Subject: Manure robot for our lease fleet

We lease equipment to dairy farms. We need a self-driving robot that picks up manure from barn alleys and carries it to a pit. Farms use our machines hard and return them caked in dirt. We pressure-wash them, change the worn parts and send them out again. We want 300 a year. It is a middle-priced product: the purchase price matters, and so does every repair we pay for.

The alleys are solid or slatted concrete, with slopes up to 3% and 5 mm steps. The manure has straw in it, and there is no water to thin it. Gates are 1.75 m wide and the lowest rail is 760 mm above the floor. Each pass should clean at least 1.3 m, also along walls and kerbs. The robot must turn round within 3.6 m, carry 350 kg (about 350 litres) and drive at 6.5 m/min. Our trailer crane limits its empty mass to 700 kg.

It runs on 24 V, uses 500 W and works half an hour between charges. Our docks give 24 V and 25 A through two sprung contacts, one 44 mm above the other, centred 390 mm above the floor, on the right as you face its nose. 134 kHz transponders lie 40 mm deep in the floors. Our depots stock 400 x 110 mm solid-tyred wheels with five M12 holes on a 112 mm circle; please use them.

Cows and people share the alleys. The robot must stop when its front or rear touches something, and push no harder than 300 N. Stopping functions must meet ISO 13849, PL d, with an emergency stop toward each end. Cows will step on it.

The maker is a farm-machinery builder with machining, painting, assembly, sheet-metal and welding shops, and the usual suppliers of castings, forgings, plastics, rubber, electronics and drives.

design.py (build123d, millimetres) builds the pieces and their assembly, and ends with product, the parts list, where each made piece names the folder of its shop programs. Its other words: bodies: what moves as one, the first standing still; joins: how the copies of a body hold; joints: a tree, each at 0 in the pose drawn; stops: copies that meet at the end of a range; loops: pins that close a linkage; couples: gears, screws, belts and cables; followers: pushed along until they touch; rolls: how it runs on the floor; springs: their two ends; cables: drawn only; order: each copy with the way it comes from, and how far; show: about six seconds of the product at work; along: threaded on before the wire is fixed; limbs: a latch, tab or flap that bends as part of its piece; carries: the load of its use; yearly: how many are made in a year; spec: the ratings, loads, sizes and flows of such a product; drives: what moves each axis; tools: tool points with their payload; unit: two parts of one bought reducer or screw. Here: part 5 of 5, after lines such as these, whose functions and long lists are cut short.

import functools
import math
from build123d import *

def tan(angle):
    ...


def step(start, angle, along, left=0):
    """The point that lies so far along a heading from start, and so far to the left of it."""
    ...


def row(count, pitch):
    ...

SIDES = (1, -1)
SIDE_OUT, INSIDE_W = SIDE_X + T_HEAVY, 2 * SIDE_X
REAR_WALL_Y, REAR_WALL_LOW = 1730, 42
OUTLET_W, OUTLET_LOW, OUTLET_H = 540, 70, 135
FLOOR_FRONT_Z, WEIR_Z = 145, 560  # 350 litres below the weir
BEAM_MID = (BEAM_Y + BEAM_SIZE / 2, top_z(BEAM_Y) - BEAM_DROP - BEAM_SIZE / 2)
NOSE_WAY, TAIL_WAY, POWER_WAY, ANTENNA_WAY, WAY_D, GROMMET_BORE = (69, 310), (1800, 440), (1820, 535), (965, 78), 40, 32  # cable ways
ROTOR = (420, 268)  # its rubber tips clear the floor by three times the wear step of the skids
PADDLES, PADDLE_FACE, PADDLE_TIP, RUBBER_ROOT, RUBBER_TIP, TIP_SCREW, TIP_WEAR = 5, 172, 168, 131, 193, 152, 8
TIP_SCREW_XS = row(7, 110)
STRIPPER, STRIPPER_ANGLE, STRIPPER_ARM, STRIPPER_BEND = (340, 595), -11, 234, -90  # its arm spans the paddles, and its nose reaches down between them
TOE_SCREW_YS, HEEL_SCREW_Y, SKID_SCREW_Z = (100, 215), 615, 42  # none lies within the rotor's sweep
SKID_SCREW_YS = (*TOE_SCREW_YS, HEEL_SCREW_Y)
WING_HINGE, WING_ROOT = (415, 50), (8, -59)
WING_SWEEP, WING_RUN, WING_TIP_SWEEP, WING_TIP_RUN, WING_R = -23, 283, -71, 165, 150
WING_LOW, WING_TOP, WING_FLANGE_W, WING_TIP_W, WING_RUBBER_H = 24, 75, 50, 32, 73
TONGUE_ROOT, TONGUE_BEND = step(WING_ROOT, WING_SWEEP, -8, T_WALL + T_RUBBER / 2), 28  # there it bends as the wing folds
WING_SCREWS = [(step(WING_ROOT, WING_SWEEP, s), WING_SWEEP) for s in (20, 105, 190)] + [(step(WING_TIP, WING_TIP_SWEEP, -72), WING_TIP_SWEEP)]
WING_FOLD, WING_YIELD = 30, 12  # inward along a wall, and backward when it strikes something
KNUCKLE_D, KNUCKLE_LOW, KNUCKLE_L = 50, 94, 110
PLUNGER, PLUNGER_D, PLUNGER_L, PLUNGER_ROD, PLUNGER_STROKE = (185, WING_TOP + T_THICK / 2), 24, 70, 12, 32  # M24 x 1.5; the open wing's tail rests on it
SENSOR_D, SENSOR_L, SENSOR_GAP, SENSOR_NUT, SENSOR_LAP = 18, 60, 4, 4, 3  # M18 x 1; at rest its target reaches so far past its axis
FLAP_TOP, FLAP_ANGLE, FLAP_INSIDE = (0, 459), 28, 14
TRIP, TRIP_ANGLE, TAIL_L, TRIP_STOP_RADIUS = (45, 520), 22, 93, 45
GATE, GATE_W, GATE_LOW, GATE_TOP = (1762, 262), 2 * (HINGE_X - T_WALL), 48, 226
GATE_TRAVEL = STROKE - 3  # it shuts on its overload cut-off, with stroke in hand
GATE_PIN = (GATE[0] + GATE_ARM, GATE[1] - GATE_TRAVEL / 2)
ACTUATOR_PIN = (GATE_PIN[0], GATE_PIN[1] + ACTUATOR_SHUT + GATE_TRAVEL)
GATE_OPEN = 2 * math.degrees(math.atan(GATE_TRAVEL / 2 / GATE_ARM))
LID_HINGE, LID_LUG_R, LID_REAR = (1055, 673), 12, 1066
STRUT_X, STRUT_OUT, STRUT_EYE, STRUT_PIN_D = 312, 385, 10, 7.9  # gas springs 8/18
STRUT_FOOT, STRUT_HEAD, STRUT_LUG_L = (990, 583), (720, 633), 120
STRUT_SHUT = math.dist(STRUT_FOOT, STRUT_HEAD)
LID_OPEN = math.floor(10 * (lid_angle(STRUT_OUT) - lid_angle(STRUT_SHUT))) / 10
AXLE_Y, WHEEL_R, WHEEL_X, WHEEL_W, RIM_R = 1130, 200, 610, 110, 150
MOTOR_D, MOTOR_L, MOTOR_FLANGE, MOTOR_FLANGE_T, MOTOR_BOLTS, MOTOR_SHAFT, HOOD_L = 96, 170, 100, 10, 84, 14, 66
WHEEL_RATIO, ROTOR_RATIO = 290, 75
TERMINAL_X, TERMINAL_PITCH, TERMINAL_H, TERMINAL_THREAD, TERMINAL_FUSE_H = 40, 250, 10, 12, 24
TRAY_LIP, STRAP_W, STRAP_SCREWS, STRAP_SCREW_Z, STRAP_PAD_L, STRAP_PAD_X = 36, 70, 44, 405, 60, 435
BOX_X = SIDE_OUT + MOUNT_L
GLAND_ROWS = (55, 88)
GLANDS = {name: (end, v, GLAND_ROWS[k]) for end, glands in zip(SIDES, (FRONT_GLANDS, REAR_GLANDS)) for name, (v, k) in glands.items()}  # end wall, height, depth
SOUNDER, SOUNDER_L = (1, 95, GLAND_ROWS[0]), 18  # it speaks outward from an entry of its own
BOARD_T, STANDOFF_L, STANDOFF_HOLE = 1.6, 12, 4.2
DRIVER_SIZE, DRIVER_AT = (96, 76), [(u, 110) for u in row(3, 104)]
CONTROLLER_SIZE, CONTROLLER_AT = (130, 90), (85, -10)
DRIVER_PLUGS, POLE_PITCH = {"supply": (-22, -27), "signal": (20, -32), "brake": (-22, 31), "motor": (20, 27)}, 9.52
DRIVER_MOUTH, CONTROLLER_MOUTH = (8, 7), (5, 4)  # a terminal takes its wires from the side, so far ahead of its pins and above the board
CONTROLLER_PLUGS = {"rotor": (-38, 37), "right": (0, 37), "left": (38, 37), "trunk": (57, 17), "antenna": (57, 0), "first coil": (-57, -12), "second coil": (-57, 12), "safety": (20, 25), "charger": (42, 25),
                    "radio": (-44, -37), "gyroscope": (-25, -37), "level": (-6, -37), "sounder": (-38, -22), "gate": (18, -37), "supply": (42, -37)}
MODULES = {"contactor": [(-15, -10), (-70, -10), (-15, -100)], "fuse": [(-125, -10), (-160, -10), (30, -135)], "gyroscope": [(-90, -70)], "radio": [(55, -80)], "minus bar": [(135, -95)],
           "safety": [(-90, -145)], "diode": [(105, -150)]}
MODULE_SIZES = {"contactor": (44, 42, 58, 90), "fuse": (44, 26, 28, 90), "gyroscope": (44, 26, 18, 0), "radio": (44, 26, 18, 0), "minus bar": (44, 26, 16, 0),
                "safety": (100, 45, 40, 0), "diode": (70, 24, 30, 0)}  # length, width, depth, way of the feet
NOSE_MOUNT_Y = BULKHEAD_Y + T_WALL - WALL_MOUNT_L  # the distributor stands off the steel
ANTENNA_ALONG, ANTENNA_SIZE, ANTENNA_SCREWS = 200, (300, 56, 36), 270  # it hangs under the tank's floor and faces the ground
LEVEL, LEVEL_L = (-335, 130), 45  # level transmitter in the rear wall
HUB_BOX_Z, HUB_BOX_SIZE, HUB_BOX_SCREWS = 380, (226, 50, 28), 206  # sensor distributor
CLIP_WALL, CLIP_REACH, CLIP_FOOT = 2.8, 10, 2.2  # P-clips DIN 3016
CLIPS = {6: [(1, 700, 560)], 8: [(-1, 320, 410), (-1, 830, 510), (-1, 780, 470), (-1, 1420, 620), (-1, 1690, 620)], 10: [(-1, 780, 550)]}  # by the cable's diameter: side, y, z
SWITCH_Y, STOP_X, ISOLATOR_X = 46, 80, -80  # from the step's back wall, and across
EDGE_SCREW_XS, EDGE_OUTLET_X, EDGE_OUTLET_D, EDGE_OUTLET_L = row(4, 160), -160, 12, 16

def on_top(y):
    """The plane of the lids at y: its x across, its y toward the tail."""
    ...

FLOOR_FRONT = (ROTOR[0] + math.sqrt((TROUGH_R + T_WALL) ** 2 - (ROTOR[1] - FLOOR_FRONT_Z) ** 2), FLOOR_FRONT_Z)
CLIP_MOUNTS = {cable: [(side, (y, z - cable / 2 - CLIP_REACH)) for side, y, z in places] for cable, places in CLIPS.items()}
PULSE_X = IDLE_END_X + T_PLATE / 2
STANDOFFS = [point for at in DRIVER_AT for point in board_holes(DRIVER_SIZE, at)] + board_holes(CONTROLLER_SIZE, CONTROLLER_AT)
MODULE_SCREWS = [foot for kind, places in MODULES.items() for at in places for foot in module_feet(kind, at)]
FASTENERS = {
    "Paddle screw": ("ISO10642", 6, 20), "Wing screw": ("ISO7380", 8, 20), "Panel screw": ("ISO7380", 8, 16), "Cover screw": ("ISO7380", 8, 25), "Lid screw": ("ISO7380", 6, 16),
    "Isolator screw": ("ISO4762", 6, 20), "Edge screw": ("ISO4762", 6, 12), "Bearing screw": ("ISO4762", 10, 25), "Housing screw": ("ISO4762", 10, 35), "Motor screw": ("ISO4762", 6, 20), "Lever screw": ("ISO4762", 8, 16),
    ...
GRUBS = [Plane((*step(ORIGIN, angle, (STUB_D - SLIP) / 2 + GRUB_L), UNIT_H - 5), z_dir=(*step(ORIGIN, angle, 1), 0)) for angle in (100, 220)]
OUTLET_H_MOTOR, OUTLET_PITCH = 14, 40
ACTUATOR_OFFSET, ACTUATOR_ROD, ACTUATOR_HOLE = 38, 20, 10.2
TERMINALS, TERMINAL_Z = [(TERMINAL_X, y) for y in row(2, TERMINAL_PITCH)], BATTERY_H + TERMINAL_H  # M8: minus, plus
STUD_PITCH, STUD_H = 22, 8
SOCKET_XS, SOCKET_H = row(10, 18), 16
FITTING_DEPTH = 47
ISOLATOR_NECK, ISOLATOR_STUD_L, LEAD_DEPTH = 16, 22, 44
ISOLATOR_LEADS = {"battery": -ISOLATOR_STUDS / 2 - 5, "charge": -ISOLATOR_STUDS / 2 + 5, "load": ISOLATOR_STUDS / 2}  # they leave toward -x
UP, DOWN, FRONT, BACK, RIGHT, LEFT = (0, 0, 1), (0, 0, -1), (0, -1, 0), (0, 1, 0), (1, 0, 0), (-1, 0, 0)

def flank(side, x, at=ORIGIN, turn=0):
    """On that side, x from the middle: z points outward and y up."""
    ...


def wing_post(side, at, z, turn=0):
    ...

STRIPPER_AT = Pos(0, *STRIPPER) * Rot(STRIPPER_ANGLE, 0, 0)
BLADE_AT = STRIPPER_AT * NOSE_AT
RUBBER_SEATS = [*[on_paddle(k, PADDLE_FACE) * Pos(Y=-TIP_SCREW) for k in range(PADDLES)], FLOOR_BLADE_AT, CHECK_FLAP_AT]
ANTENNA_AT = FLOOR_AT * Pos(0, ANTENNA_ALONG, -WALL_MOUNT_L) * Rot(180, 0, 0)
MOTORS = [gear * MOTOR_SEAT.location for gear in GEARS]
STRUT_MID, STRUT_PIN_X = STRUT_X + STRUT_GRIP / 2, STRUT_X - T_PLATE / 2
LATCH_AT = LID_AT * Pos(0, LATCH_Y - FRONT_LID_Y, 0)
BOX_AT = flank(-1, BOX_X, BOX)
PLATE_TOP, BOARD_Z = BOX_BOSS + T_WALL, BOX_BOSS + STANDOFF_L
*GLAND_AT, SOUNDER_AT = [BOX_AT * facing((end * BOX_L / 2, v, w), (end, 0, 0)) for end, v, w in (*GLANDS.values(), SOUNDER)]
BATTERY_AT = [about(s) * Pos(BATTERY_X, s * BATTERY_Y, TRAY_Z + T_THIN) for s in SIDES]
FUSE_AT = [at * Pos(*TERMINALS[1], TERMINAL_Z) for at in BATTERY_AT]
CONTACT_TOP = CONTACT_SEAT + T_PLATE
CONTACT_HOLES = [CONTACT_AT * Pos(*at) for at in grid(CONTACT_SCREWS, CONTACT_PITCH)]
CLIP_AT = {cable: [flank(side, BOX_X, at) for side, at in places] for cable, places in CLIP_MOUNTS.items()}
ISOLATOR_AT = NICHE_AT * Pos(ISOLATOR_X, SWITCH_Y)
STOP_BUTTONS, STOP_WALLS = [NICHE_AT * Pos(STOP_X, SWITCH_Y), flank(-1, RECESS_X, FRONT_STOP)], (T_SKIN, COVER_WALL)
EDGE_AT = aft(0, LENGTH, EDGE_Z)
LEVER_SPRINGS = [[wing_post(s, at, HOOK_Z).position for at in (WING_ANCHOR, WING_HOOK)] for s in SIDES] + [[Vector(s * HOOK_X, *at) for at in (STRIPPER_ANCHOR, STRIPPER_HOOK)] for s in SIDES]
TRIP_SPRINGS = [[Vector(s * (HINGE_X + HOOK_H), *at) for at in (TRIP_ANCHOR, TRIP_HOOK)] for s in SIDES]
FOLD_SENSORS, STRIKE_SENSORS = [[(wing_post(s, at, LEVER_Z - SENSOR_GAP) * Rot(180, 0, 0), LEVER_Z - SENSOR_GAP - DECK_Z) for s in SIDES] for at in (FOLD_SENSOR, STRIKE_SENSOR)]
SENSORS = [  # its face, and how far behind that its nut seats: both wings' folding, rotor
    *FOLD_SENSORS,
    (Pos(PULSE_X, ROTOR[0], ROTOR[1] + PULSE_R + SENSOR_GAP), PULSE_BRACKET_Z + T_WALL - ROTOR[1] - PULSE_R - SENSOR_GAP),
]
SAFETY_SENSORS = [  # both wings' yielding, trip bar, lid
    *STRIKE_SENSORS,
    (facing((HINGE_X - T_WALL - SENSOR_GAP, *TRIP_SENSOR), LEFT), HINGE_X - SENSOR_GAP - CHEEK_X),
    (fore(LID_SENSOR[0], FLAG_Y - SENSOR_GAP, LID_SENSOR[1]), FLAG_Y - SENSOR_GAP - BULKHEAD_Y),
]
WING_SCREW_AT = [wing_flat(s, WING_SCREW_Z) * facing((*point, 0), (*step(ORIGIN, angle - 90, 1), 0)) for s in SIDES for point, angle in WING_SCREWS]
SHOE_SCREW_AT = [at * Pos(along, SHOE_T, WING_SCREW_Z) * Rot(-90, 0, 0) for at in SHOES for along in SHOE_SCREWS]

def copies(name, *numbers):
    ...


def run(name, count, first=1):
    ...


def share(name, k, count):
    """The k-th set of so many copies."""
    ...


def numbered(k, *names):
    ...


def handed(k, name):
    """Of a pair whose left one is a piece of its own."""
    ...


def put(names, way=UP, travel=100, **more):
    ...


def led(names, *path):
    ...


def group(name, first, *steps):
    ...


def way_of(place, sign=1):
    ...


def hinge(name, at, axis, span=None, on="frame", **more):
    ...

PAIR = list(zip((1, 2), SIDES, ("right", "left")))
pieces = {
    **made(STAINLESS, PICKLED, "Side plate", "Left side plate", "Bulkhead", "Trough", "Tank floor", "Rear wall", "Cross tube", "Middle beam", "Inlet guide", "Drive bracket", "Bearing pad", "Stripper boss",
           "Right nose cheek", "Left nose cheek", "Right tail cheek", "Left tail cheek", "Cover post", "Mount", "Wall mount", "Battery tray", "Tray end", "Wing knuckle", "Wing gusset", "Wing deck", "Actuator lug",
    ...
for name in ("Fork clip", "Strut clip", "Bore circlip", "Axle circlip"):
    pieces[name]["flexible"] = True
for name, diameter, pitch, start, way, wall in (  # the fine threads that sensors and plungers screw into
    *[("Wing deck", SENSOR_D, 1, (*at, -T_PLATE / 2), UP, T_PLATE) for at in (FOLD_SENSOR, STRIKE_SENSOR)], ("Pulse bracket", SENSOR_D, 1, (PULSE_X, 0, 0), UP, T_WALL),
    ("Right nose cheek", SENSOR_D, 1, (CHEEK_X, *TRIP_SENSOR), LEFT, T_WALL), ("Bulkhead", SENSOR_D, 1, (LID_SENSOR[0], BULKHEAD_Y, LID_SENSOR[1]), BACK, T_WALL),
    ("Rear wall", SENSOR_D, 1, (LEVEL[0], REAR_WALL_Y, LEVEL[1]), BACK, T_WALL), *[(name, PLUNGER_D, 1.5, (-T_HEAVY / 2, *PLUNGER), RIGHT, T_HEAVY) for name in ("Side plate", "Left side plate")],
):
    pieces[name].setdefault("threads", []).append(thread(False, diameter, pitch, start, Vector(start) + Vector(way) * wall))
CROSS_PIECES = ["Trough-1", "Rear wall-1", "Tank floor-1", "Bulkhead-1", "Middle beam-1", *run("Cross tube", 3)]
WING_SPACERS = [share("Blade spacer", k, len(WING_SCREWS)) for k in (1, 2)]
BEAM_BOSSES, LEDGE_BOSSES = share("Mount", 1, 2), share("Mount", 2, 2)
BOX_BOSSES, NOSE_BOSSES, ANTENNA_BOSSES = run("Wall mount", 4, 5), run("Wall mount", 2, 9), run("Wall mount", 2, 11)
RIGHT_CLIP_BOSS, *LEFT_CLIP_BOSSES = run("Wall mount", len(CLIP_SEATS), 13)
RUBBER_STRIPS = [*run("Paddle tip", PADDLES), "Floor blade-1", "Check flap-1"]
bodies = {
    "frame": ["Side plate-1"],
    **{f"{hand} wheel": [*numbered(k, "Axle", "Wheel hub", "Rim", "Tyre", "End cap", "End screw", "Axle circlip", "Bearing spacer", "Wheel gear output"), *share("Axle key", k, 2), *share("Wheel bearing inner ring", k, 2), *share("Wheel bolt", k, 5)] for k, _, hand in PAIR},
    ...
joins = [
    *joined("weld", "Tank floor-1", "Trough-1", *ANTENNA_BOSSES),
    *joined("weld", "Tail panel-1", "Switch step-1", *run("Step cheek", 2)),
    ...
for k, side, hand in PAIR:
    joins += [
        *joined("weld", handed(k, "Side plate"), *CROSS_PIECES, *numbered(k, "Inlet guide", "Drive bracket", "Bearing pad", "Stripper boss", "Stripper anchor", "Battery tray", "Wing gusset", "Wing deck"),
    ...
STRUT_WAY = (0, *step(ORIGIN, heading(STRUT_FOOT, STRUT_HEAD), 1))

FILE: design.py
joints = [
    *[hinge(f"{hand} wheel", (side * WHEEL_X, AXLE_Y, WHEEL_R), RIGHT) for _, side, hand in PAIR],
    *[hinge(name, at.position, UP) for name, at in zip(("right motor", "left motor", "rotor motor"), MOTORS)],
    hinge("rotor", (0, *ROTOR), RIGHT),
    hinge("stripper", (0, *STRIPPER), RIGHT, (-5, 15)),
    *[hinge(f"{hand} wing", (side * WING_HINGE[0], WING_HINGE[1], KNUCKLE_LOW + KNUCKLE_L / 2), (0, 0, -side), (-WING_YIELD, WING_FOLD)) for _, side, hand in PAIR],
    *[{"name": f"{hand} plunger", "type": "slide", "on": "frame", "moves": f"{hand} plunger", "at": [side * SIDE_OUT, *PLUNGER], "axis": [-side, 0, 0], "range": [0, PLUNGER_STROKE]} for _, side, hand in PAIR],
    hinge("trip", (0, *TRIP), RIGHT, (0, TRIP_ANGLE)),
    hinge("gate", (0, *GATE), RIGHT, (0, round(GATE_OPEN))),
    hinge("actuator", (0, *ACTUATOR_PIN), RIGHT, (-1, 5)),
    {"name": "actuator rod", "type": "slide", "on": "actuator", "moves": "actuator rod", "at": [0, *GATE_PIN], "axis": list(UP), "range": [0, GATE_TRAVEL]},
    hinge("lid", (0, *LID_HINGE), LEFT, (0, LID_OPEN), holds_by="hand", after={"latch": 90}),  # the gas springs raise it, hold it open and end its travel
    hinge("latch", LATCH_AT.position, way_of(LATCH_AT), (0, 90), on="lid", holds_by=numbered(1, "Latch housing", "Latch insert")),
    *[hinge(f"{hand} gas spring rod", (side * STRUT_MID, *STRUT_FOOT), LEFT, (0, 60)) for _, side, hand in PAIR],
    *[{"name": f"{hand} gas spring", "type": "slide", "on": f"{hand} gas spring rod", "moves": f"{hand} gas spring", "at": [side * STRUT_MID, *STRUT_HEAD], "axis": list(STRUT_WAY),
       "range": [0, round(STRUT_OUT - STRUT_SHUT, 1)]} for _, side, hand in PAIR],
]

# Supply rails
#   24 V battery: two gel blocks in series with a 100 A fuse on each plus, isolator, 60 A main fuse, 16 mm2. Feeds the controller (4 A) through a 7.5 A fuse at the lead's source.
#   24 V charge: 25 A from the charging contacts through an ideal diode and a 40 A fuse to the isolator's battery stud, so that the isolator cuts off battery and charger alike.
#     The contacts are dead off the dock, a flat battery still charges, and the diode reports the charger.
#   24 V drives: through two contactors in series, and to the rotor through a third; 52 A at most, and a 30 A fuse on each driver, which limits at 26 A (13 A on a wheel) and cuts out at 95 degrees C.
#   24 V run, three channels: the safety controller's outputs. Each feeds one contactor's coil, and the first also the gate's bridge; the mirror contacts are read back before each start.
#     Either stop button and the lid cut all three. So do the trip bar, a wing that yields and the tail's safety edge; after a halt these allow 3 s of moving away,
#     with the rotor's contactor open, and a turn of either encoder toward what was touched cuts the drives again.
#     A wing that is wedged against a kerb can't yield: there the safety controller trips on a sudden rise of 2 A in the wheel motors' current, which is 250 N of push.
#   5 V logic: converter on the controller, 0.5 A. Each driver makes its own 12 V for its gates, and 5 V for its logic and its encoder.
# Loads
#   Rotor motor (13 A, 26 A peak): driver 1, 4 mm2. Right and left wheel motors (5 A, 13 A peak): drivers 2 and 3, 2.5 mm2.
#   Brakes (0.6 A each, behind a 2 A fuse) and encoders: the brake plugs of drivers 2 and 3, one multicore a wheel. That plug is spare on driver 1.
#     Encoder and current signals branch from those drivers' signal plugs to the safety controller.
#   Gate actuator (2.5 A) and its potentiometer: the controller's gate plug. Contactor coils (0.25 A): the controller's two low-side outputs, and for the rotor's the safety controller itself.
#     A third low-side output drives the sounder, which warns before each start and in reverse.
#   Fold and rotor sensors: distributor, and CAN. Safety sensors of wings, trip bar and lid, and the front stop button: two wires each through the same trunk to the safety controller, which passes CAN on.
#   Rear stop button and safety edge: a cable each to the safety controller.
#   Level transmitter: the controller's 4 to 20 mA input. Transponder reader, gyroscope and radio: its CAN plugs.
# The heavy leads end in ring lugs, on M8 bolts at the batteries' minus, on the isolator's studs and under the charging contacts' nuts; lugs and those bolts aren't drawn
cables = []
BEND_DIAMETERS = 3.2


def cable(diameter, colour, *corners, ends_on="frame"):
    """Straight runs between the corners, joined by round bends."""
    points = [Vector(corner) for corner in corners]
    ways = [(b - a).normalized() for a, b in zip(points, points[1:])]
    through = [(points[0], ways[0])]
    for point, before, after in zip(points[1:], ways, ways[1:]):
        reach = BEND_DIAMETERS * diameter * tan(before.get_angle(after) / 2)
        through += [(point - before * reach, before), (point + after * reach, after)] if reach > 0.5 else []
    through.append((points[-1], ways[-1]))
    held = ["frame"] * (len(through) - 1) + [ends_on]
    cables.append({"d": diameter, "finish": f"{colour} rubber", "through": [[body, [round(v, 1) for v in point], [round(v, 3) for v in way]] for body, (point, way) in zip(held, through)]})


def point_of(place, *local):
    return (place * Pos(*local)).position


def in_box(*points):
    return [point_of(BOX_AT, *point) for point in points]


def down_to(terminal, height):
    """In the control box: from that height straight onto a terminal."""
    return in_box((*terminal[:2], height), terminal)


def plug(board, at):
    return (board[0] + at[0], board[1] + at[1], BOARD_Z + BOARD_T)


def into(terminal, mouth, way, lead, height, across=0):
    """In the control box: down from that height, so far in front of a side-entry terminal that faces up (1) or down (-1), and level into its mouth."""
    u, v, w = terminal[0] + across, terminal[1] + way * mouth[0], terminal[2] + mouth[1]
    return in_box((u, v + way * lead, height), (u, v + way * lead, w), (u, v, w))


def to_motor_terminal(driver, start, lead, height):
    """Over the terminal from start on, and back into it in a loop."""
    return [*in_box((driver["motor"][0], start, height)), *into(driver["motor"], DRIVER_MOUTH, 1, lead, height)]


def beside(terminal, across):
    return (terminal[0] + across, *terminal[1:])


def stud(kind, k, end, across=0):
    _, _, depth, way = MODULE_SIZES[kind]
    return (*step(MODULES[kind][k], way, end * STUD_PITCH / 2, across), PLATE_TOP + depth + STUD_H)


def module_top(kind, k, u, v):
    return (MODULES[kind][k][0] + u, MODULES[kind][k][1] + v, PLATE_TOP + MODULE_SIZES[kind][2])


def gland(name, ahead):
    """Through a cable gland, from so far outside the box's wall."""
    return [point_of(GLAND_AT[list(GLANDS).index(name)], 0, 0, along) for along in (ahead, -25)]


def from_isolator(lead, length):
    return [point_of(ISOLATOR_AT, x, ISOLATOR_LEADS[lead], -LEAD_DEPTH) for x in (-4, -length)]


def rising(point, z):
    return [point, (point.X, point.Y, z)]


def through_beam(right, left, y, z):
    return [(x, BEAM_MID[0] + y, z) for x in (right, -left)]


def through_way(way, start, end, y, z):
    return [(x, way[0] + y, way[1] + z) for x in (start, end)]


def clipped(diameter, k, start, end):
    """Along a side plate, through the k-th clip of that size."""
    side, _, z = CLIPS[diameter][k]
    return [(side * (BOX_X + CLIP_WALL + diameter / 2), y, z) for y in (start, end)]


def to_socket(k, y):
    return [(SOCKET_XS[k], y, HUB_BOX_Z), (SOCKET_XS[k], NOSE_MOUNT_Y - HUB_BOX_SIZE[2] - SOCKET_H, HUB_BOX_Z)]


def sensor_tail(sensor, length):
    return [point_of(sensor[0], 0, 0, SENSOR_L + along) for along in (0, length)]


ROTOR_DRIVER, RIGHT_DRIVER, LEFT_DRIVER = [{name: plug(board, at) for name, at in DRIVER_PLUGS.items()} for board in DRIVER_AT]
CONTROLLER = {name: plug(CONTROLLER_AT, at) for name, at in CONTROLLER_PLUGS.items()}
RIGHT_OUTLETS, LEFT_OUTLETS = [[point_of(at, x, 0, MOTOR_L + HOOD_L + OUTLET_H_MOTOR) for x in row(2, OUTLET_PITCH)] for at in MOTORS[:2]]
RIGHT_MINUS, LEFT_MINUS = [point_of(at, *TERMINALS[0], TERMINAL_Z) for at in BATTERY_AT]
RIGHT_PLUS, LEFT_PLUS = [point_of(at, 0, 0, TERMINAL_FUSE_H) for at in FUSE_AT]
CHARGE_MINUS, CHARGE_PLUS = [point_of(at, 0, 0, CONTACT_TOP - FASTENERS["Contact screw"][2]) for at in CONTACT_HOLES[2:]]
LOW, HIGH = GLAND_ROWS
UNDER, OVER = BEAM_MID[1] - 6, BEAM_MID[1] + 6  # the two layers of cables in the middle beam

# battery, isolator, fuses and contactors
cable(8, "red", *rising(RIGHT_PLUS, 480), (408, 990, 540), (408, 1030, UNDER), *through_beam(408, 412, -8.5, UNDER), (-412, 1000, UNDER), *rising(LEFT_MINUS, 500)[::-1])
cable(8, "red", *rising(LEFT_PLUS, 470), *clipped(8, 2, 720, 860), (-525, 970, 470), (-525, 1200, 590), *clipped(8, 3, 1350, 1720), (-440, 1765, 545),
      *through_way(POWER_WAY, -440, -250, -8, 3), *from_isolator("battery", 80)[::-1])
cable(8, "red", *from_isolator("load", 80), *through_way(POWER_WAY, -250, -BOX_X - HIGH, 5, 7), *gland("plus", 70), *down_to(stud("fuse", 0, 1), HIGH))
cable(8, "black", *rising(RIGHT_MINUS + Vector(0, 4, 0), 500), (431, 800, UNDER), *through_beam(431, 412, 8.5, UNDER), (-412, 1165, UNDER), (-412, 1165, 540), *gland("minus", 100), *down_to(stud("minus bar", 0, 1), 70))
cable(8, "red", *down_to(stud("fuse", 0, -1), 108)[::-1], *down_to(stud("contactor", 1, -1), 108))
cable(8, "red", *down_to(stud("contactor", 1, 1), 108)[::-1], *down_to(stud("contactor", 0, -1), 108))
cable(4.6, "red", *down_to(stud("contactor", 0, 1, 5), 108)[::-1], *down_to(stud("contactor", 2, 1), 108))
cable(4.6, "red", *down_to(stud("fuse", 0, -1, 6.5), 68)[::-1], *down_to(stud("fuse", 1, 1), 68))
# charging
cable(6, "red", CHARGE_PLUS, *rising(CHARGE_PLUS - Vector(40, 0, 0), 520), *clipped(6, 0, 600, 800), (419.5, 900, UNDER), *through_beam(419.5, 424, 0, UNDER), (-424, 1178, UNDER), (-424, 1178, 560),
      *gland("charge in", 87), *down_to(stud("diode", 0, 1), 76))
cable(6, "red", *down_to(stud("diode", 0, -1), 74)[::-1], *down_to(stud("fuse", 2, 1), 74))
cable(8, "red", *from_isolator("charge", 80), *through_way(POWER_WAY, -250, -BOX_X - LOW, 3, -7), *gland("charge out", 158), *in_box((-30, -175, 78)), *down_to(stud("fuse", 2, -1), 78))
cable(6, "black", CHARGE_MINUS, CHARGE_MINUS - Vector(40, 0, 0), (491, 560, 395), *rising(RIGHT_MINUS - Vector(0, 4, 0), 395)[::-1])
# motors, brakes and encoders
cable(9, "black", *rising(RIGHT_OUTLETS[1], OVER), *through_beam(435, 482, 7, OVER), (-482, 1175, OVER), *gland("right motor", 90), *to_motor_terminal(RIGHT_DRIVER, 115, 37, 90))
cable(7, "grey", *rising(RIGHT_OUTLETS[0], 590), *through_beam(465, 496, -7, OVER), (-496, 1210, OVER), *gland("right brake", 55), *down_to(RIGHT_DRIVER["brake"], 48))
cable(9, "black", *rising(LEFT_OUTLETS[1], 604), (-BOX_X - 70, 1193, 604), *gland("left motor", 72), *to_motor_terminal(LEFT_DRIVER, 125, 37, 90))
cable(7, "grey", *rising(LEFT_OUTLETS[0], 592), (-BOX_X - LOW, 1210, 592), *gland("left brake", 55), *down_to(LEFT_DRIVER["brake"], 52))
cable(10, "black", *rising(point_of(MOTORS[2], 0, 0, MOTOR_L + OUTLET_H_MOTOR), 608), (-405, 600, 608), *clipped(10, 0, 690, 930), (-500, 1035, 420), (-500, 1150, 385), *gland("rotor motor", 50),
      *to_motor_terminal(ROTOR_DRIVER, 100, 40, 96))
cable(6, "black", (-17, ACTUATOR_PIN[0] - ACTUATOR_OFFSET, 434), (-45, 1793, 434), *through_way(TAIL_WAY, -125, -BOX_X - HIGH, -6.5, 6), *gland("gate", 95), *down_to(CONTROLLER["gate"], 58))
cables[-1]["through"][0][0] = "actuator"
# stop buttons and safety edge
cable(6, "yellow", *[point_of(STOP_BUTTONS[0], 0, 0, -FITTING_DEPTH - along) for along in (0, 40)], (STOP_X, 1790, 385), (-100, 1790, 385), *through_way(TAIL_WAY, -200, -BOX_X - HIGH, 6.5, 6),
      *gland("stop", 115), *down_to(module_top("safety", 0, -36, 12), 72))
cable(5, "yellow", *[point_of(STOP_BUTTONS[1], 0, 0, -FITTING_DEPTH - along) for along in (0, 25)], (-460, 250, 380), *through_way(NOSE_WAY, -460, -230, 1, 11), *to_socket(0, NOSE_WAY[0] + 1))
cable(6, "yellow", *[point_of(EDGE_AT, EDGE_OUTLET_X, 0, -EDGE_OUTLET_L - along) for along in (0, 50)], *through_way(TAIL_WAY, -245, -BOX_X - LOW, 6.5, -6), *gland("edge", 141.5),
      *down_to(module_top("safety", 0, -36, -12), 82))
# sensors
cable(8, "violet", *to_socket(2, NOSE_WAY[0] - 7)[::-1], *through_way(NOSE_WAY, -210, -440, -7, 0), (-440, NOSE_WAY[0] - 7, 400), *clipped(8, 0, 250, 560), *clipped(8, 1, 660, 930), (-500, 1035, 375),
      (-500, 1150, 350), *gland("trunk", 60), *in_box((150, -75, 90)), *down_to(module_top("safety", 0, 36, -12), 90))
for k, side, fold, strike in ((0, 1, 8, 6), (1, -1, 1, 3)):
    cable(5, "orange", *sensor_tail(FOLD_SENSORS[k], 18), (side * 490, 175, 124), (side * 490, 175, 300), *through_way(NOSE_WAY, side * 420, side * 230, 9, 1), *to_socket(fold, NOSE_WAY[0] + 9))
    cable(5, "yellow", *sensor_tail(STRIKE_SENSORS[k], 18), (side * 500, 155, 124), (side * 500, 155, 285), *through_way(NOSE_WAY, side * 425, side * 100, 2, -9), *to_socket(strike, NOSE_WAY[0] + 2))
cable(5, "orange", *sensor_tail(SENSORS[2], 50), (PULSE_X, NOSE_WAY[0] - 7, 420), *through_way(NOSE_WAY, PULSE_X, 210, -7, 0), *to_socket(7, NOSE_WAY[0] - 7))
cable(5, "yellow", *sensor_tail(SAFETY_SENSORS[2], 40), (SOCKET_XS[5], 74, 450), *to_socket(5, 74))
cable(5, "yellow", *sensor_tail(SAFETY_SENSORS[3], 45), (SOCKET_XS[4], 74, 500), *to_socket(4, 74))
cable(6, "violet", *[point_of(ANTENNA_AT, x, 0, ANTENNA_SIZE[2] / 2) for x in (-ANTENNA_SIZE[0] / 2, -200)], *through_way(ANTENNA_WAY, -320, -440, 0, 0), (-440, ANTENNA_WAY[0], 300), (-510, 1040, 335), (-510, 1160, 330),
      *gland("antenna", 50), *down_to(CONTROLLER["antenna"], 62))
cable(6, "grey", (LEVEL[0], REAR_WALL_Y + LEVEL_L, LEVEL[1]), (LEVEL[0], TAIL_WAY[0], LEVEL[1]), *through_way(TAIL_WAY, LEVEL[0], -BOX_X - LOW, -6.5, -6), *gland("level", 128.5), *down_to(CONTROLLER["level"], 56))
# inside the control box: supply and signals of the drivers, supply of the controller, coils, safety controller, sounder, gyroscope and radio
for driver, name, feed, across, plus, minus, signal, past in ((ROTOR_DRIVER, "rotor", stud("contactor", 2, -1), -5, 112, 114, 44, [(-25, 60)]), (RIGHT_DRIVER, "right", stud("contactor", 0, 1), 0, 98, 106, 46, [(40, 40)]),
                                                              (LEFT_DRIVER, "left", stud("contactor", 0, 1, -5), 5, 100, 62, 42, [])):
    cable(4.6, "red", *down_to(feed, plus)[::-1], *into(driver["supply"], DRIVER_MOUTH, -1, 24, plus, -POLE_PITCH / 2))
    cable(4.6, "black", *down_to(stud("minus bar", 0, -1, across), minus)[::-1], *into(driver["supply"], DRIVER_MOUTH, -1, 24, minus, POLE_PITCH / 2))
    cable(5, "grey", *down_to(CONTROLLER[name], signal)[::-1], *in_box(*[(*at, signal) for at in past]), *down_to(beside(driver["signal"], -3), signal))
for driver, v, height in ((RIGHT_DRIVER, 12, 120), (LEFT_DRIVER, -12, 98)):
    cable(4, "yellow", *down_to(beside(driver["signal"], 4), height)[::-1], *down_to(module_top("safety", 0, -12, v), height))
cable(3, "red", *down_to(stud("fuse", 1, -1), 78)[::-1], *into(CONTROLLER["supply"], CONTROLLER_MOUTH, -1, 16, 78, -2.5))
cable(3, "black", *down_to(stud("minus bar", 0, 1, 6), 50)[::-1], *into(CONTROLLER["supply"], CONTROLLER_MOUTH, -1, 16, 50, 2.5))
cable(4, "grey", *down_to(CONTROLLER["second coil"], 104)[::-1], *down_to(module_top("contactor", 1, 15, 16), 104))
cable(4, "grey", *down_to(CONTROLLER["first coil"], 88)[::-1], *down_to(module_top("contactor", 0, 15, -16), 88))
cable(4, "grey", *down_to(module_top("safety", 0, 36, 12), 90)[::-1], *down_to(module_top("contactor", 2, -15, 16), 90))
cable(5, "yellow", *down_to(CONTROLLER["safety"], 84)[::-1], *down_to(module_top("safety", 0, 12, 12), 84))
cable(4, "violet", *down_to(CONTROLLER["trunk"], 120)[::-1], *down_to(module_top("safety", 0, 12, -12), 120))
cable(3, "grey", *down_to(CONTROLLER["charger"], 56)[::-1], *down_to(module_top("diode", 0, 28, 0), 56))
cable(3, "grey", *[point_of(SOUNDER_AT, 0, 0, -SOUNDER_L - along) for along in (0, 12)], *down_to(CONTROLLER["sounder"], 42))
cable(4, "violet", *down_to(CONTROLLER["radio"], 48)[::-1], *down_to(module_top("radio", 0, 12, 0), 48))
cable(4, "violet", *down_to(CONTROLLER["gyroscope"], 50)[::-1], *down_to(module_top("gyroscope", 0, 0, 0), 50))


def frame_steps():
    steps = [{"put": ["Side plate-1"]}, *[put(name, LEFT, INSIDE_W + 20) for name in CROSS_PIECES], put("Left side plate-1", LEFT)]
    for k, side, hand in PAIR:
        out = (side, 0, 0)
        steps += [
            group(f"{hand} cheek", f"{hand.title()} nose cheek-1", put([f"Trip anchor-{k}", *share("Stop pin", k + 1, 2)], out), put(share("Weld nut", k, 2), BACK, 200)),
            put(f"@{hand} cheek", FRONT, 200),
            group(f"{hand} tail cheek", f"{hand.title()} tail cheek-1", put(share("Weld nut", k + 2, 2), FRONT, 200)),
            put(f"@{hand} tail cheek", BACK, 200),
            put(f"Inlet guide-{k}", DOWN),
            put(f"Hinge lug-{k}"),
            put(numbered(k, "Bearing pad", "Stripper boss", "Stripper anchor", "Drive bracket", "Battery tray") + share("Wall mount", k, 2), out, 250),
            put(share("Tray end", k, 2), UP, 600),
            put(share("Cover post", k, 4), out, 250),
            group(f"{hand} knuckle", f"Wing knuckle-{k}", put(f"Wing gusset-{k}", DOWN), put(f"Wing deck-{k}"), put(f"Wing anchor-{k}"), put(f"Stop pin-{k}", DOWN)),
            put(f"@{hand} knuckle", out, 250),
        ]
    return steps + [
        put(["Pulse bracket-1", *run("Cover post", 2, 9), RIGHT_CLIP_BOSS], RIGHT, 250), put(["Torque post-1", *BOX_BOSSES, *LEFT_CLIP_BOSSES], LEFT, 250), put(NOSE_BOSSES, FRONT, 250),
        put(ANTENNA_BOSSES, way_of(ANTENNA_AT), 150),
        put(BEAM_BOSSES, on_top(0).z_dir), led(LEDGE_BOSSES, (0, 0, -5), (0, -60, 0), (0, 0, 150)), led(run("Strut beam lug", 2), (0, -80, 0), (0, 0, 200)),
        put("Gate stiffener-3", BACK, 200), put(run("Actuator lug", 2), BACK, 200),
    ]


def strip_group(k):
    """A rubber strip on its clamp bar, with its spacers."""
    face = way_of(RUBBER_SEATS[k - 1])
    return group(f"strip {k}", f"Tip clamp-{k}", put(RUBBER_STRIPS[k - 1], face), put(share("Tip spacer", k, len(TIP_SCREW_XS)), face))


def trough_steps():
    steps = []
    for k, away in ((PADDLES + 1, (0, 0, -100)), (PADDLES + 2, (0, 0, 350))):
        face = Vector(way_of(RUBBER_SEATS[k - 1]))
        steps += [strip_group(k), led(f"@strip {k}", face * -20, away), led(share("Paddle screw", k, len(TIP_SCREW_XS)), face * 60, (0, 0, 650))]
    return steps


def rotor_steps():
    drum = [put("Rotor hub-1", LEFT)]
    for k, seat in enumerate(RUBBER_SEATS[:PADDLES], 1):
        drum += [group(f"paddle {k}", f"Paddle-{k}", put(f"Return ramp-{k}", way_of(seat))), put(f"@paddle {k}", LEFT, INSIDE_W)]
    drum += [group("left disc", "Rotor disc-2", put("Rotor hub-2", RIGHT)), put("@left disc", LEFT)]
    for k, seat in enumerate(RUBBER_SEATS[:PADDLES], 1):
        drum += [strip_group(k), put(f"@strip {k}", -Plane(seat).y_dir, 150), put(share("Paddle screw", k, len(TIP_SCREW_XS)), way_of(seat))]
    steps = [group("rotor", "Rotor disc-1", *drum), led("@rotor", (0, 0, 280), (0, 35, 0), (0, 0, 450))]
    for k, side, hand in PAIR:
        out = (side, 0, 0)
        steps += [
            group(f"{hand} stub", ("Idle stub-1", "Drive stub-1")[k - 1], put(f"Rotor key-{k}", (0, side, 0))),
            put(f"@{hand} stub", out, 300),
            put(f"Rotor seal-{k}", out, 250),
            put(numbered(k, "Bearing unit housing", "Bearing unit outer ring", "Bearing unit inner ring"), out, 250),
            put(share("Bearing screw", k, 4), out, 200),
            *[led(name, Vector(way_of(flank(side, 0) * grub.location)) * 10, (side * 200, 0, 0)) for name, grub in zip(share("Grub screw", k, 2), GRUBS)],
        ]
    return steps + [
        put("Pulse disc-1", RIGHT, 150), put("End screw-4", RIGHT, 150), put("Gear spacer-1", LEFT, 200), led("Rotor key-3", (0, -15, 0), (-200, 0, 0)),
        group("torque arm", "Torque arm-1", put("Torque arm bush-1", RIGHT)),
        group("rotor drive", numbered(1, "Rotor gear case", "Rotor gear output", "Rotor gear input"), put(numbered(1, "Rotor motor case", "Rotor motor armature")), put(share("Motor screw", 3, 4), UP, 250),
              put("@torque arm", RIGHT), put(run("Torque arm screw", 3), RIGHT)),
        put("@rotor drive", LEFT, 200), put("End cap-3", LEFT), put("End screw-3", LEFT),
    ]


def stripper_steps():
    top, back, under = way_of(STRIPPER_AT), way_of(BLADE_AT), way_of(BLADE_AT, -1)
    steps = [group("stripper", "Stripper tube-1", put("Stripper plate-1", top, 200), put("Stripper blade-1", under), put(run("Stripper blade screw", 8), under), put(run("Stripper blade nut", 8), back)),
             put("@stripper", UP, 400)]
    for k, side, hand in PAIR:
        out = (side, 0, 0)
        steps += [put(f"Pivot bush-{k}", out, 250), put(f"{hand.title()} stripper pin-1", out, 300), put(f"Stripper cross screw-{k}", top, 200),
                  group(f"{hand} stripper lever", f"Lever-{k}", put(f"Hook post-{k + 2}", out)), put(f"@{hand} stripper lever", out, 250),
                  *[put(name, out, 250) for name in numbered(k + 2, "Lever washer", "Lever screw", "Lever spring")]]
    return steps


def wheel_drive_steps(k, side, hand):
    out, inward = (side, 0, 0), (-side, 0, 0)
    inner, outer = [numbered(n, "Wheel bearing outer ring", "Wheel bearing inner ring") for n in (2 * k - 1, 2 * k)]
    return [
        group(f"{hand} gearmotor", numbered(k, "Wheel gear case", "Wheel gear output", "Wheel gear input"),
              put(numbered(k, "Wheel motor case", "Wheel motor armature", "Brake magnet", "Brake disc", "Encoder ring", "Encoder reader", "Motor hood")), put(share("Motor screw", k, 4), UP, 300)),
        put(f"@{hand} gearmotor", UP, 600),
        group(f"{hand} axle", f"Axle-{k}", put(outer, inward, 200), put(numbered(k, "Bearing spacer", "Outer spacer"), inward, 200), put(inner, inward, 150), put(f"Axle circlip-{k}", inward, 150),  # pressed on by their inner rings
              put(f"Axle housing-{k}", out, 200), put(f"Bore circlip-{k}", inward, 150), put(f"Axle seal-{k}", out), put(share("Axle key", k, 2), (0, side, 0))),
        put(f"@{hand} axle", out, 250), put(share("Housing screw", k, 6), out, 200), *[put(name, out) for name in numbered(k, "Wheel hub", "End cap", "End screw")],
    ]


def wing_steps(k, side, hand):
    out, first = (side, 0, 0), (k - 1) * len(WING_SCREWS)
    shoe = way_of(SHOE_SCREW_AT[2 * k - 1])
    return [
        put(f"Wing bush-{k}", UP, 500), put(f"Wing bush-{k + 2}", DOWN),
        group(f"{hand} wing", f"Wing flange-{k}", put(f"Wing plate-{k}", DOWN), put(f"Wing pin-{k}"), put(handed(k, "Wing blade"), DOWN),
              *[put(name, way_of(at, -1)) for name, at in zip(WING_SPACERS[k - 1], WING_SCREW_AT[first:])], put(f"Wing clamp-{k}", DOWN),
              *[put(f"Wing screw-{n + 1}", way_of(WING_SCREW_AT[n])) for n in range(first, first + len(WING_SCREWS))], put(f"Wing shoe-{k}", shoe), put(share("Shoe screw", k, 2), shoe)),
        put(f"@{hand} wing", DOWN, 250),
        group(f"{hand} wing lever", f"Wing lever-{k}", put(f"Hook post-{k}")), put(f"@{hand} wing lever", UP, 500), put(f"Lever washer-{k}", UP, 500), put(f"Lever screw-{k}", UP, 500),
        led(f"Lever spring-{k}", (0, 0, 40), (side * 250, 0, 0)),
        *[entry for sensor, nut in ((f"Sensor-{k}", k), (f"Safety sensor-{k}", k + len(SENSORS))) for entry in (led(sensor, (0, 0, -20), (side * 250, 0, 0)), led(f"Sensor nut-{nut}", (0, 0, -55), (side * 250, 0, 0)))],
        put(f"Skid-{k}", DOWN), put([*share("Skid sleeve", k, len(TOE_SCREW_YS)), f"Heel sleeve-{k}"], out, 450),
        *[put(share(name, k, len(SKID_SCREW_YS)), out, 450) for name in ("Skid washer", "Skid screw")],
    ]

def battery_steps(k, side, hand):
    return [led(f"Battery-{k}", (0, 0, TRAY_LIP), (side * 300, 0, 0)), group(f"{hand} strap", f"Battery strap-{k}", put(f"Strap pad-{k}", DOWN)), led(f"@{hand} strap", (0, 0, 15), (side * 300, 0, 0)),
            put(share("Strap screw", k, 2), (side, 0, 0), 250), put(f"Terminal fuse-{k}", UP, 400)]


def stop_button_steps(k):
    face, back = [way_of(STOP_BUTTONS[k - 1], sign) for sign in SIDES]
    return [put(numbered(k, "Stop button body", "Stop button head"), face), put(f"Panel nut-{k}", back), put(f"Stop button contacts-{k}", back)]


def isolator_steps():
    face, back = [way_of(ISOLATOR_AT, sign) for sign in SIDES]
    return [put(["Isolator body-1", "Isolator knob-1", *run("Isolator contacts", 2)], face, 150), put(run("Isolator screw", 2), face), put(run("Isolator nut", 2), back), put("Isolator cover-1", back)]


def shaft_steps(k, clear):
    washers = copies("Hinge washer", 3, 4) if k == 3 else [f"Hinge washer-{k}"]
    return [led(washers, (0, 0, 25), clear), put(f"Hinge shaft-{k}", RIGHT, 900), led(share("Shaft clip", k, 2), (0, 0, 25), clear)]


order = [
    *frame_steps(),
    put(share("Grommet", 1, 2), RIGHT, 250), put(run("Grommet", 5, 3), LEFT, 250),
    led("Cheek grommet-1", (-30, 0, 0), (0, -200, 0)), led("Cheek grommet-2", (30, 0, 0), (0, -200, 0)), led(run("Cheek grommet", 2, 3), (30, 0, 0), (0, 200, 0)),
    # gate
    group("gate", "Gate flap-1", put("Gate rib-1", RIGHT), put("Gate rib-2", LEFT), put(run("Gate stiffener", 2), BACK), put(run("Gate lever", 2), BACK), put("Hinge sleeve-3", LEFT), put("Hinge sleeve-4", RIGHT), put("Gate seal-1", FRONT)),
    led("@gate", (0, 4, 0), (0, 0, -300)), *shaft_steps(2, (0, 0, 500)),
    put(["Actuator housing-1", "Actuator rod-1"], BACK, 200), led(run("Fork pin", 2), (50, 0, 0), (0, 200, 0)), put(run("Fork clip", 2), BACK, 200),
    put("Level transmitter-1", BACK, 200),
    # intake
    *[led(names, (-side * 120, 0, 0), (0, 0, -150)) for k, side, _ in PAIR for names in (numbered(k, "Plunger body", "Plunger rod"), f"Plunger nut-{k}")],
    *trough_steps(),
    *rotor_steps(),
    *stripper_steps(),
    put("Antenna-1", way_of(ANTENNA_AT), 150), put(run("Antenna screw", 2), way_of(ANTENNA_AT), 150),
    *[entry for pair in PAIR for entry in wheel_drive_steps(*pair) + wing_steps(*pair)],
    # nose bay
    led("Safety sensor-3", (-30, 0, 0), (0, -200, 0)), led("Sensor nut-6", (-70, 0, 0), (0, -200, 0)),
    put("Sensor-3", UP, 400), put("Sensor nut-3", UP, 400), put("Safety sensor-4", FRONT, 250), put("Sensor nut-7", FRONT, 250),
    put("Distributor-1", FRONT, 250), put(run("Distributor screw", 2), FRONT, 250),
    group("trip", "Trip flap-1", put(run("Trip arm", 2), DOWN, 200), put("Trip bar-1", way_of(Rot(FLAP_ANGLE + 90, 0, 0))), put("Hook post-5", RIGHT), put("Hook post-6", LEFT), put("Hinge sleeve-1", LEFT), put("Hinge sleeve-2", RIGHT)),
    put("@trip", FRONT, 250), *shaft_steps(1, (0, -200, 0)), *[led(f"Trip spring-{k}", (side * 30, 0, 0), (0, -250, 0)) for k, side, _ in PAIR],
    # control box and batteries
    group("controls", "Mounting plate-1", put(run("Standoff", len(STANDOFFS)), RIGHT), put([*run("Driver board", 3), "Controller board-1", *run("Contactor", 3),
          *numbered(1, "Main fuse", "Controller fuse", "Charge fuse", "Safety controller", "Charge diode", "Minus bar", "Gyroscope", "Radio")], LEFT),
          put(run("Board screw", len(STANDOFFS)) + run("Module screw", len(MODULE_SCREWS)), LEFT)),
    group("box", "Control box-1", put("Sounder-1", FRONT), *[put([f"Cable gland-{n}" for n, (end, _, _) in enumerate(GLANDS.values(), 1) if end == side], (0, -side, 0)) for side in SIDES]),
    put("@box", LEFT, 300), put("@controls", LEFT, 300), put(run("Box screw", 4), LEFT, 300), put("Control box lid-1", LEFT, 200), put(run("Box lid screw", 4), LEFT, 200),
    group("contacts", "Contact block-1", put(run("Contact sleeve", 4), RIGHT), put(run("Charging contact", 2), RIGHT), put(run("Contact screw", 4), RIGHT), put(run("Contact washer", 4), LEFT), put(run("Contact nut", 4), LEFT)),
    put("@contacts", RIGHT), *[put(run(name, 2), RIGHT) for name in ("Block spacer", "Block washer", "Block screw")],
    put("Small cable clip-1", RIGHT, 250), put("Clip screw-1", RIGHT, 250), put([*run("Cable clip", len(CLIPS[8])), "Large cable clip-1"], LEFT, 250), put(run("Clip screw", len(LEFT_CLIP_BOSSES), 2), LEFT, 250),
    *[entry for pair in PAIR for entry in battery_steps(*pair)],
    *[put(names, (side, 0, 0), 250) for k, side, _ in PAIR for names in (numbered(k, "Rim", "Tyre"), share("Wheel bolt", k, 5))],
    # skin
    group("nose", "Nose panel-1", put(share("Clinch nut", 1, 3), FRONT, 15)), put("@nose", UP, 250), led(share("Lip screw", 1, 3), (0, 50, 0), (0, 0, 150)),
    led("Front plate-1", (0, -10, 0), (0, 0, -60), (0, -400, 0)), put(share("Panel screw", 1, 4), FRONT),
    group("step", "Switch step-1", put("Step cheek-1", RIGHT), put("Step cheek-2", LEFT)),
    group("tail", "Tail panel-1", put("@step", (0, -1, -1), 150), put(share("Clinch nut", 2, 3), BACK, 15), *stop_button_steps(1), *isolator_steps(),
          put(["Safety edge rail-1", "Safety edge profile-1"], BACK), put(run("Edge screw", len(EDGE_SCREW_XS)), FRONT)),
    put("@tail", UP, 500), put(share("Panel screw", 2, 4), BACK), led(share("Lip screw", 2, 3), (0, -60, 0), (0, 0, 150)),
    group("lid", "Front lid-1", put(["Lid tab-1", *run("Lid lug", 2)]), put("Hinge strip-1"), put(["Lid flag-1", *run("Strut lid lug", 2)], DOWN),
          put(["Latch housing-1", "Latch insert-1"], way_of(LATCH_AT)), put("Latch nut-1", way_of(LATCH_AT, -1)),
          *[entry for k, side, _ in PAIR for entry in (put(numbered(k, "Gas spring tube", "Gas spring rod"), DOWN), led(f"Strut pin-{k + 2}", (-side * 30, 0, 0), (0, 0, -100)), put(f"Strut clip-{k + 2}", DOWN))]),
    put("@lid", UP, 200), *shaft_steps(3, (0, 0, 50)),
    *[led(f"Strut pin-{k}", (-side * 30, 0, 0), (0, 250, 0), (0, 0, 200)) for k, side, _ in PAIR], led(run("Strut clip", 2), (0, 0, -20), (0, 250, 0), (0, 0, 200)),
    led("Latch cam-1", Vector(way_of(LATCH_AT)) * -10, (0, 600, 0), (0, 0, -32), (0, 500, 0), (0, 0, 200)),
    put("Rear lid-1"), put(run("Lid screw", 4), on_top(0).z_dir),
    put("Right cover-1", RIGHT, 500), group("left cover", "Left cover-1", *stop_button_steps(2)), put("@left cover", LEFT, 500),
    *[put(names, (side, 0, 0), 250) for k, side, _ in PAIR for names in [share(name, k, 4) for name in ("Cover spacer", "Cover washer", "Cover screw")]],
]

DRIVE_SPEED = 6500 / 60  # mm a second
product = {
    "name": "Manure-collecting barn robot",
    "yearly": 300,
    "pieces": pieces,
    "bodies": bodies,
    "joins": joins,
    "joints": joints,
    "stops": [
        *[{"joint": f"{hand} wing", "at": at, "between": [f"Wing flange-{k}", stop]} for k, _, hand in PAIR for at, stop in ((-WING_YIELD, handed(k, "Side plate")), (WING_FOLD, f"Stop pin-{k}"))],
        *[{"joint": f"{hand} plunger", "at": at, "between": numbered(k, "Plunger rod", "Plunger body")} for k, _, hand in PAIR for at in (0, PLUNGER_STROKE)],
        *[{"joint": "trip", "at": at, "between": ["Trip arm-1", pin]} for at, pin in zip((0, TRIP_ANGLE), share("Stop pin", 2, 2))],
        {"joint": "gate", "at": 0, "between": ["Gate rib-1", "Rear wall-1"]},
        {"joint": "lid", "at": 0, "between": ["Front lid-1", "Bulkhead-1"]},
        {"joint": "lid", "at": LID_OPEN, "between": ["Gas spring tube-1", "Gas spring rod-1"]},
    ],
    "loops": [{"between": ["actuator rod", "gate"], "at": [0, *GATE_PIN], "axis": list(RIGHT)},
              *[{"between": [f"{hand} gas spring", "lid"], "at": [side * STRUT_MID, *STRUT_HEAD], "axis": list(RIGHT)} for _, side, hand in PAIR]],
    "couples": [
        *[{"follows": f"{hand} motor", "drive": f"{hand} wheel", "ratio": side * WHEEL_RATIO, "between": numbered(k, "Wheel gear input", "Wheel gear output"), "unit": True} for k, side, hand in PAIR],
        {"follows": "rotor motor", "drive": "rotor", "ratio": ROTOR_RATIO, "between": numbered(1, "Rotor gear input", "Rotor gear output"), "unit": True},
    ],
    "followers": [{"joint": "stripper", "between": ["Stripper blade-1", "Rotor disc-1"], "toward": -1},
                  *[{"joint": f"{hand} plunger", "between": numbered(k, "Plunger rod", "Wing flange"), "toward": -1} for k, _, hand in PAIR],
                  *[{"joint": f"{hand} tongue", "between": [f"{hand} tongue", f"Inlet guide-{k}"], "toward": -1} for k, _, hand in PAIR]],
    "limbs": [{"name": f"{hand} tongue", "of": handed(k, "Wing blade"), "box": [[x, w * WING_R, w * WING_RUBBER_H] for x, w in zip(sorted((side * TONGUE_ROOT[0], -side * WING_R)), (-1, 1))],
               "at": list(wing_post(side, TONGUE_ROOT, WING_RUBBER_H / 2).position), "axis": [0, 0, side], "range": [0, TONGUE_BEND]} for k, side, hand in PAIR],
    "springs": [
        *[{"copy": f"Lever spring-{n}", "from": ["frame", ends[0]], "to": [body, ends[1]]} for n, body, ends in zip((1, 2, 3, 4), ("right wing", "left wing", "stripper", "stripper"), LEVER_SPRINGS)],
        *[{"copy": f"Trip spring-{n}", "from": ["frame", ends[0]], "to": ["trip", ends[1]]} for n, ends in zip((1, 2), TRIP_SPRINGS)],
    ],
    "drives": [
        *[{"joint": f"{hand} wheel", "by": numbered(k, "Wheel motor case", "Wheel motor armature"), "rated": 120, "peak": 250, "speed": round(math.degrees(DRIVE_SPEED / WHEEL_R)), "brake": True} for k, _, hand in PAIR],
        {"joint": "rotor", "by": numbered(1, "Rotor motor case", "Rotor motor armature"), "rated": 90, "peak": 180, "speed": 120},
        {"joint": "gate", "by": ["Actuator housing-1", "Actuator rod-1"], "rated": 172, "peak": 172, "speed": 4, "brake": True},
    ],
    "tools": [{"on": "Tank floor-1", "at": [0, (FLOOR_FRONT[0] + REAR_WALL_Y) / 2, (OUTLET_LOW + WEIR_Z) / 2], "payload_kg": 350}],
    "rolls": {"along": list(FRONT), "wheels": [[f"{hand} wheel", f"Tyre-{k}"] for k, _, hand in PAIR]},
    "carries": [{"on": ["Tank floor-1"], "newtons": 3500}],
    "cables": cables,
    "order": order,
    "show": [
        {"move": {"roll": 400, "rotor": 288}, "seconds": 2, "steady": True},
        {"move": {"roll": 600, "rotor": 432, "right wing": WING_FOLD, "left wing": WING_FOLD}, "seconds": 1, "steady": True},
        {"move": {"roll": 800, "rotor": 576, "right wing": -WING_YIELD, "left wing": 0, "trip": TRIP_ANGLE}, "seconds": 1, "steady": True},
        {"move": {"roll": 650, "right wing": 0, "trip": 0, "latch": 90}, "seconds": 0.8},
        {"move": {"gate": round(GATE_OPEN), "lid": LID_OPEN}, "seconds": 1.5},
        {"move": {"gate": 0, "lid": 0}, "seconds": 1.2},
        {"move": {"latch": 0}, "seconds": 0.3},
    ],
    "spec": {"size": [1550, None, 680], "grams": 625000, "volts": 24, "watts": 500, "run_hours": 0.5, "mates": [["Wheel hub-1", "PCD 112"]]},
}
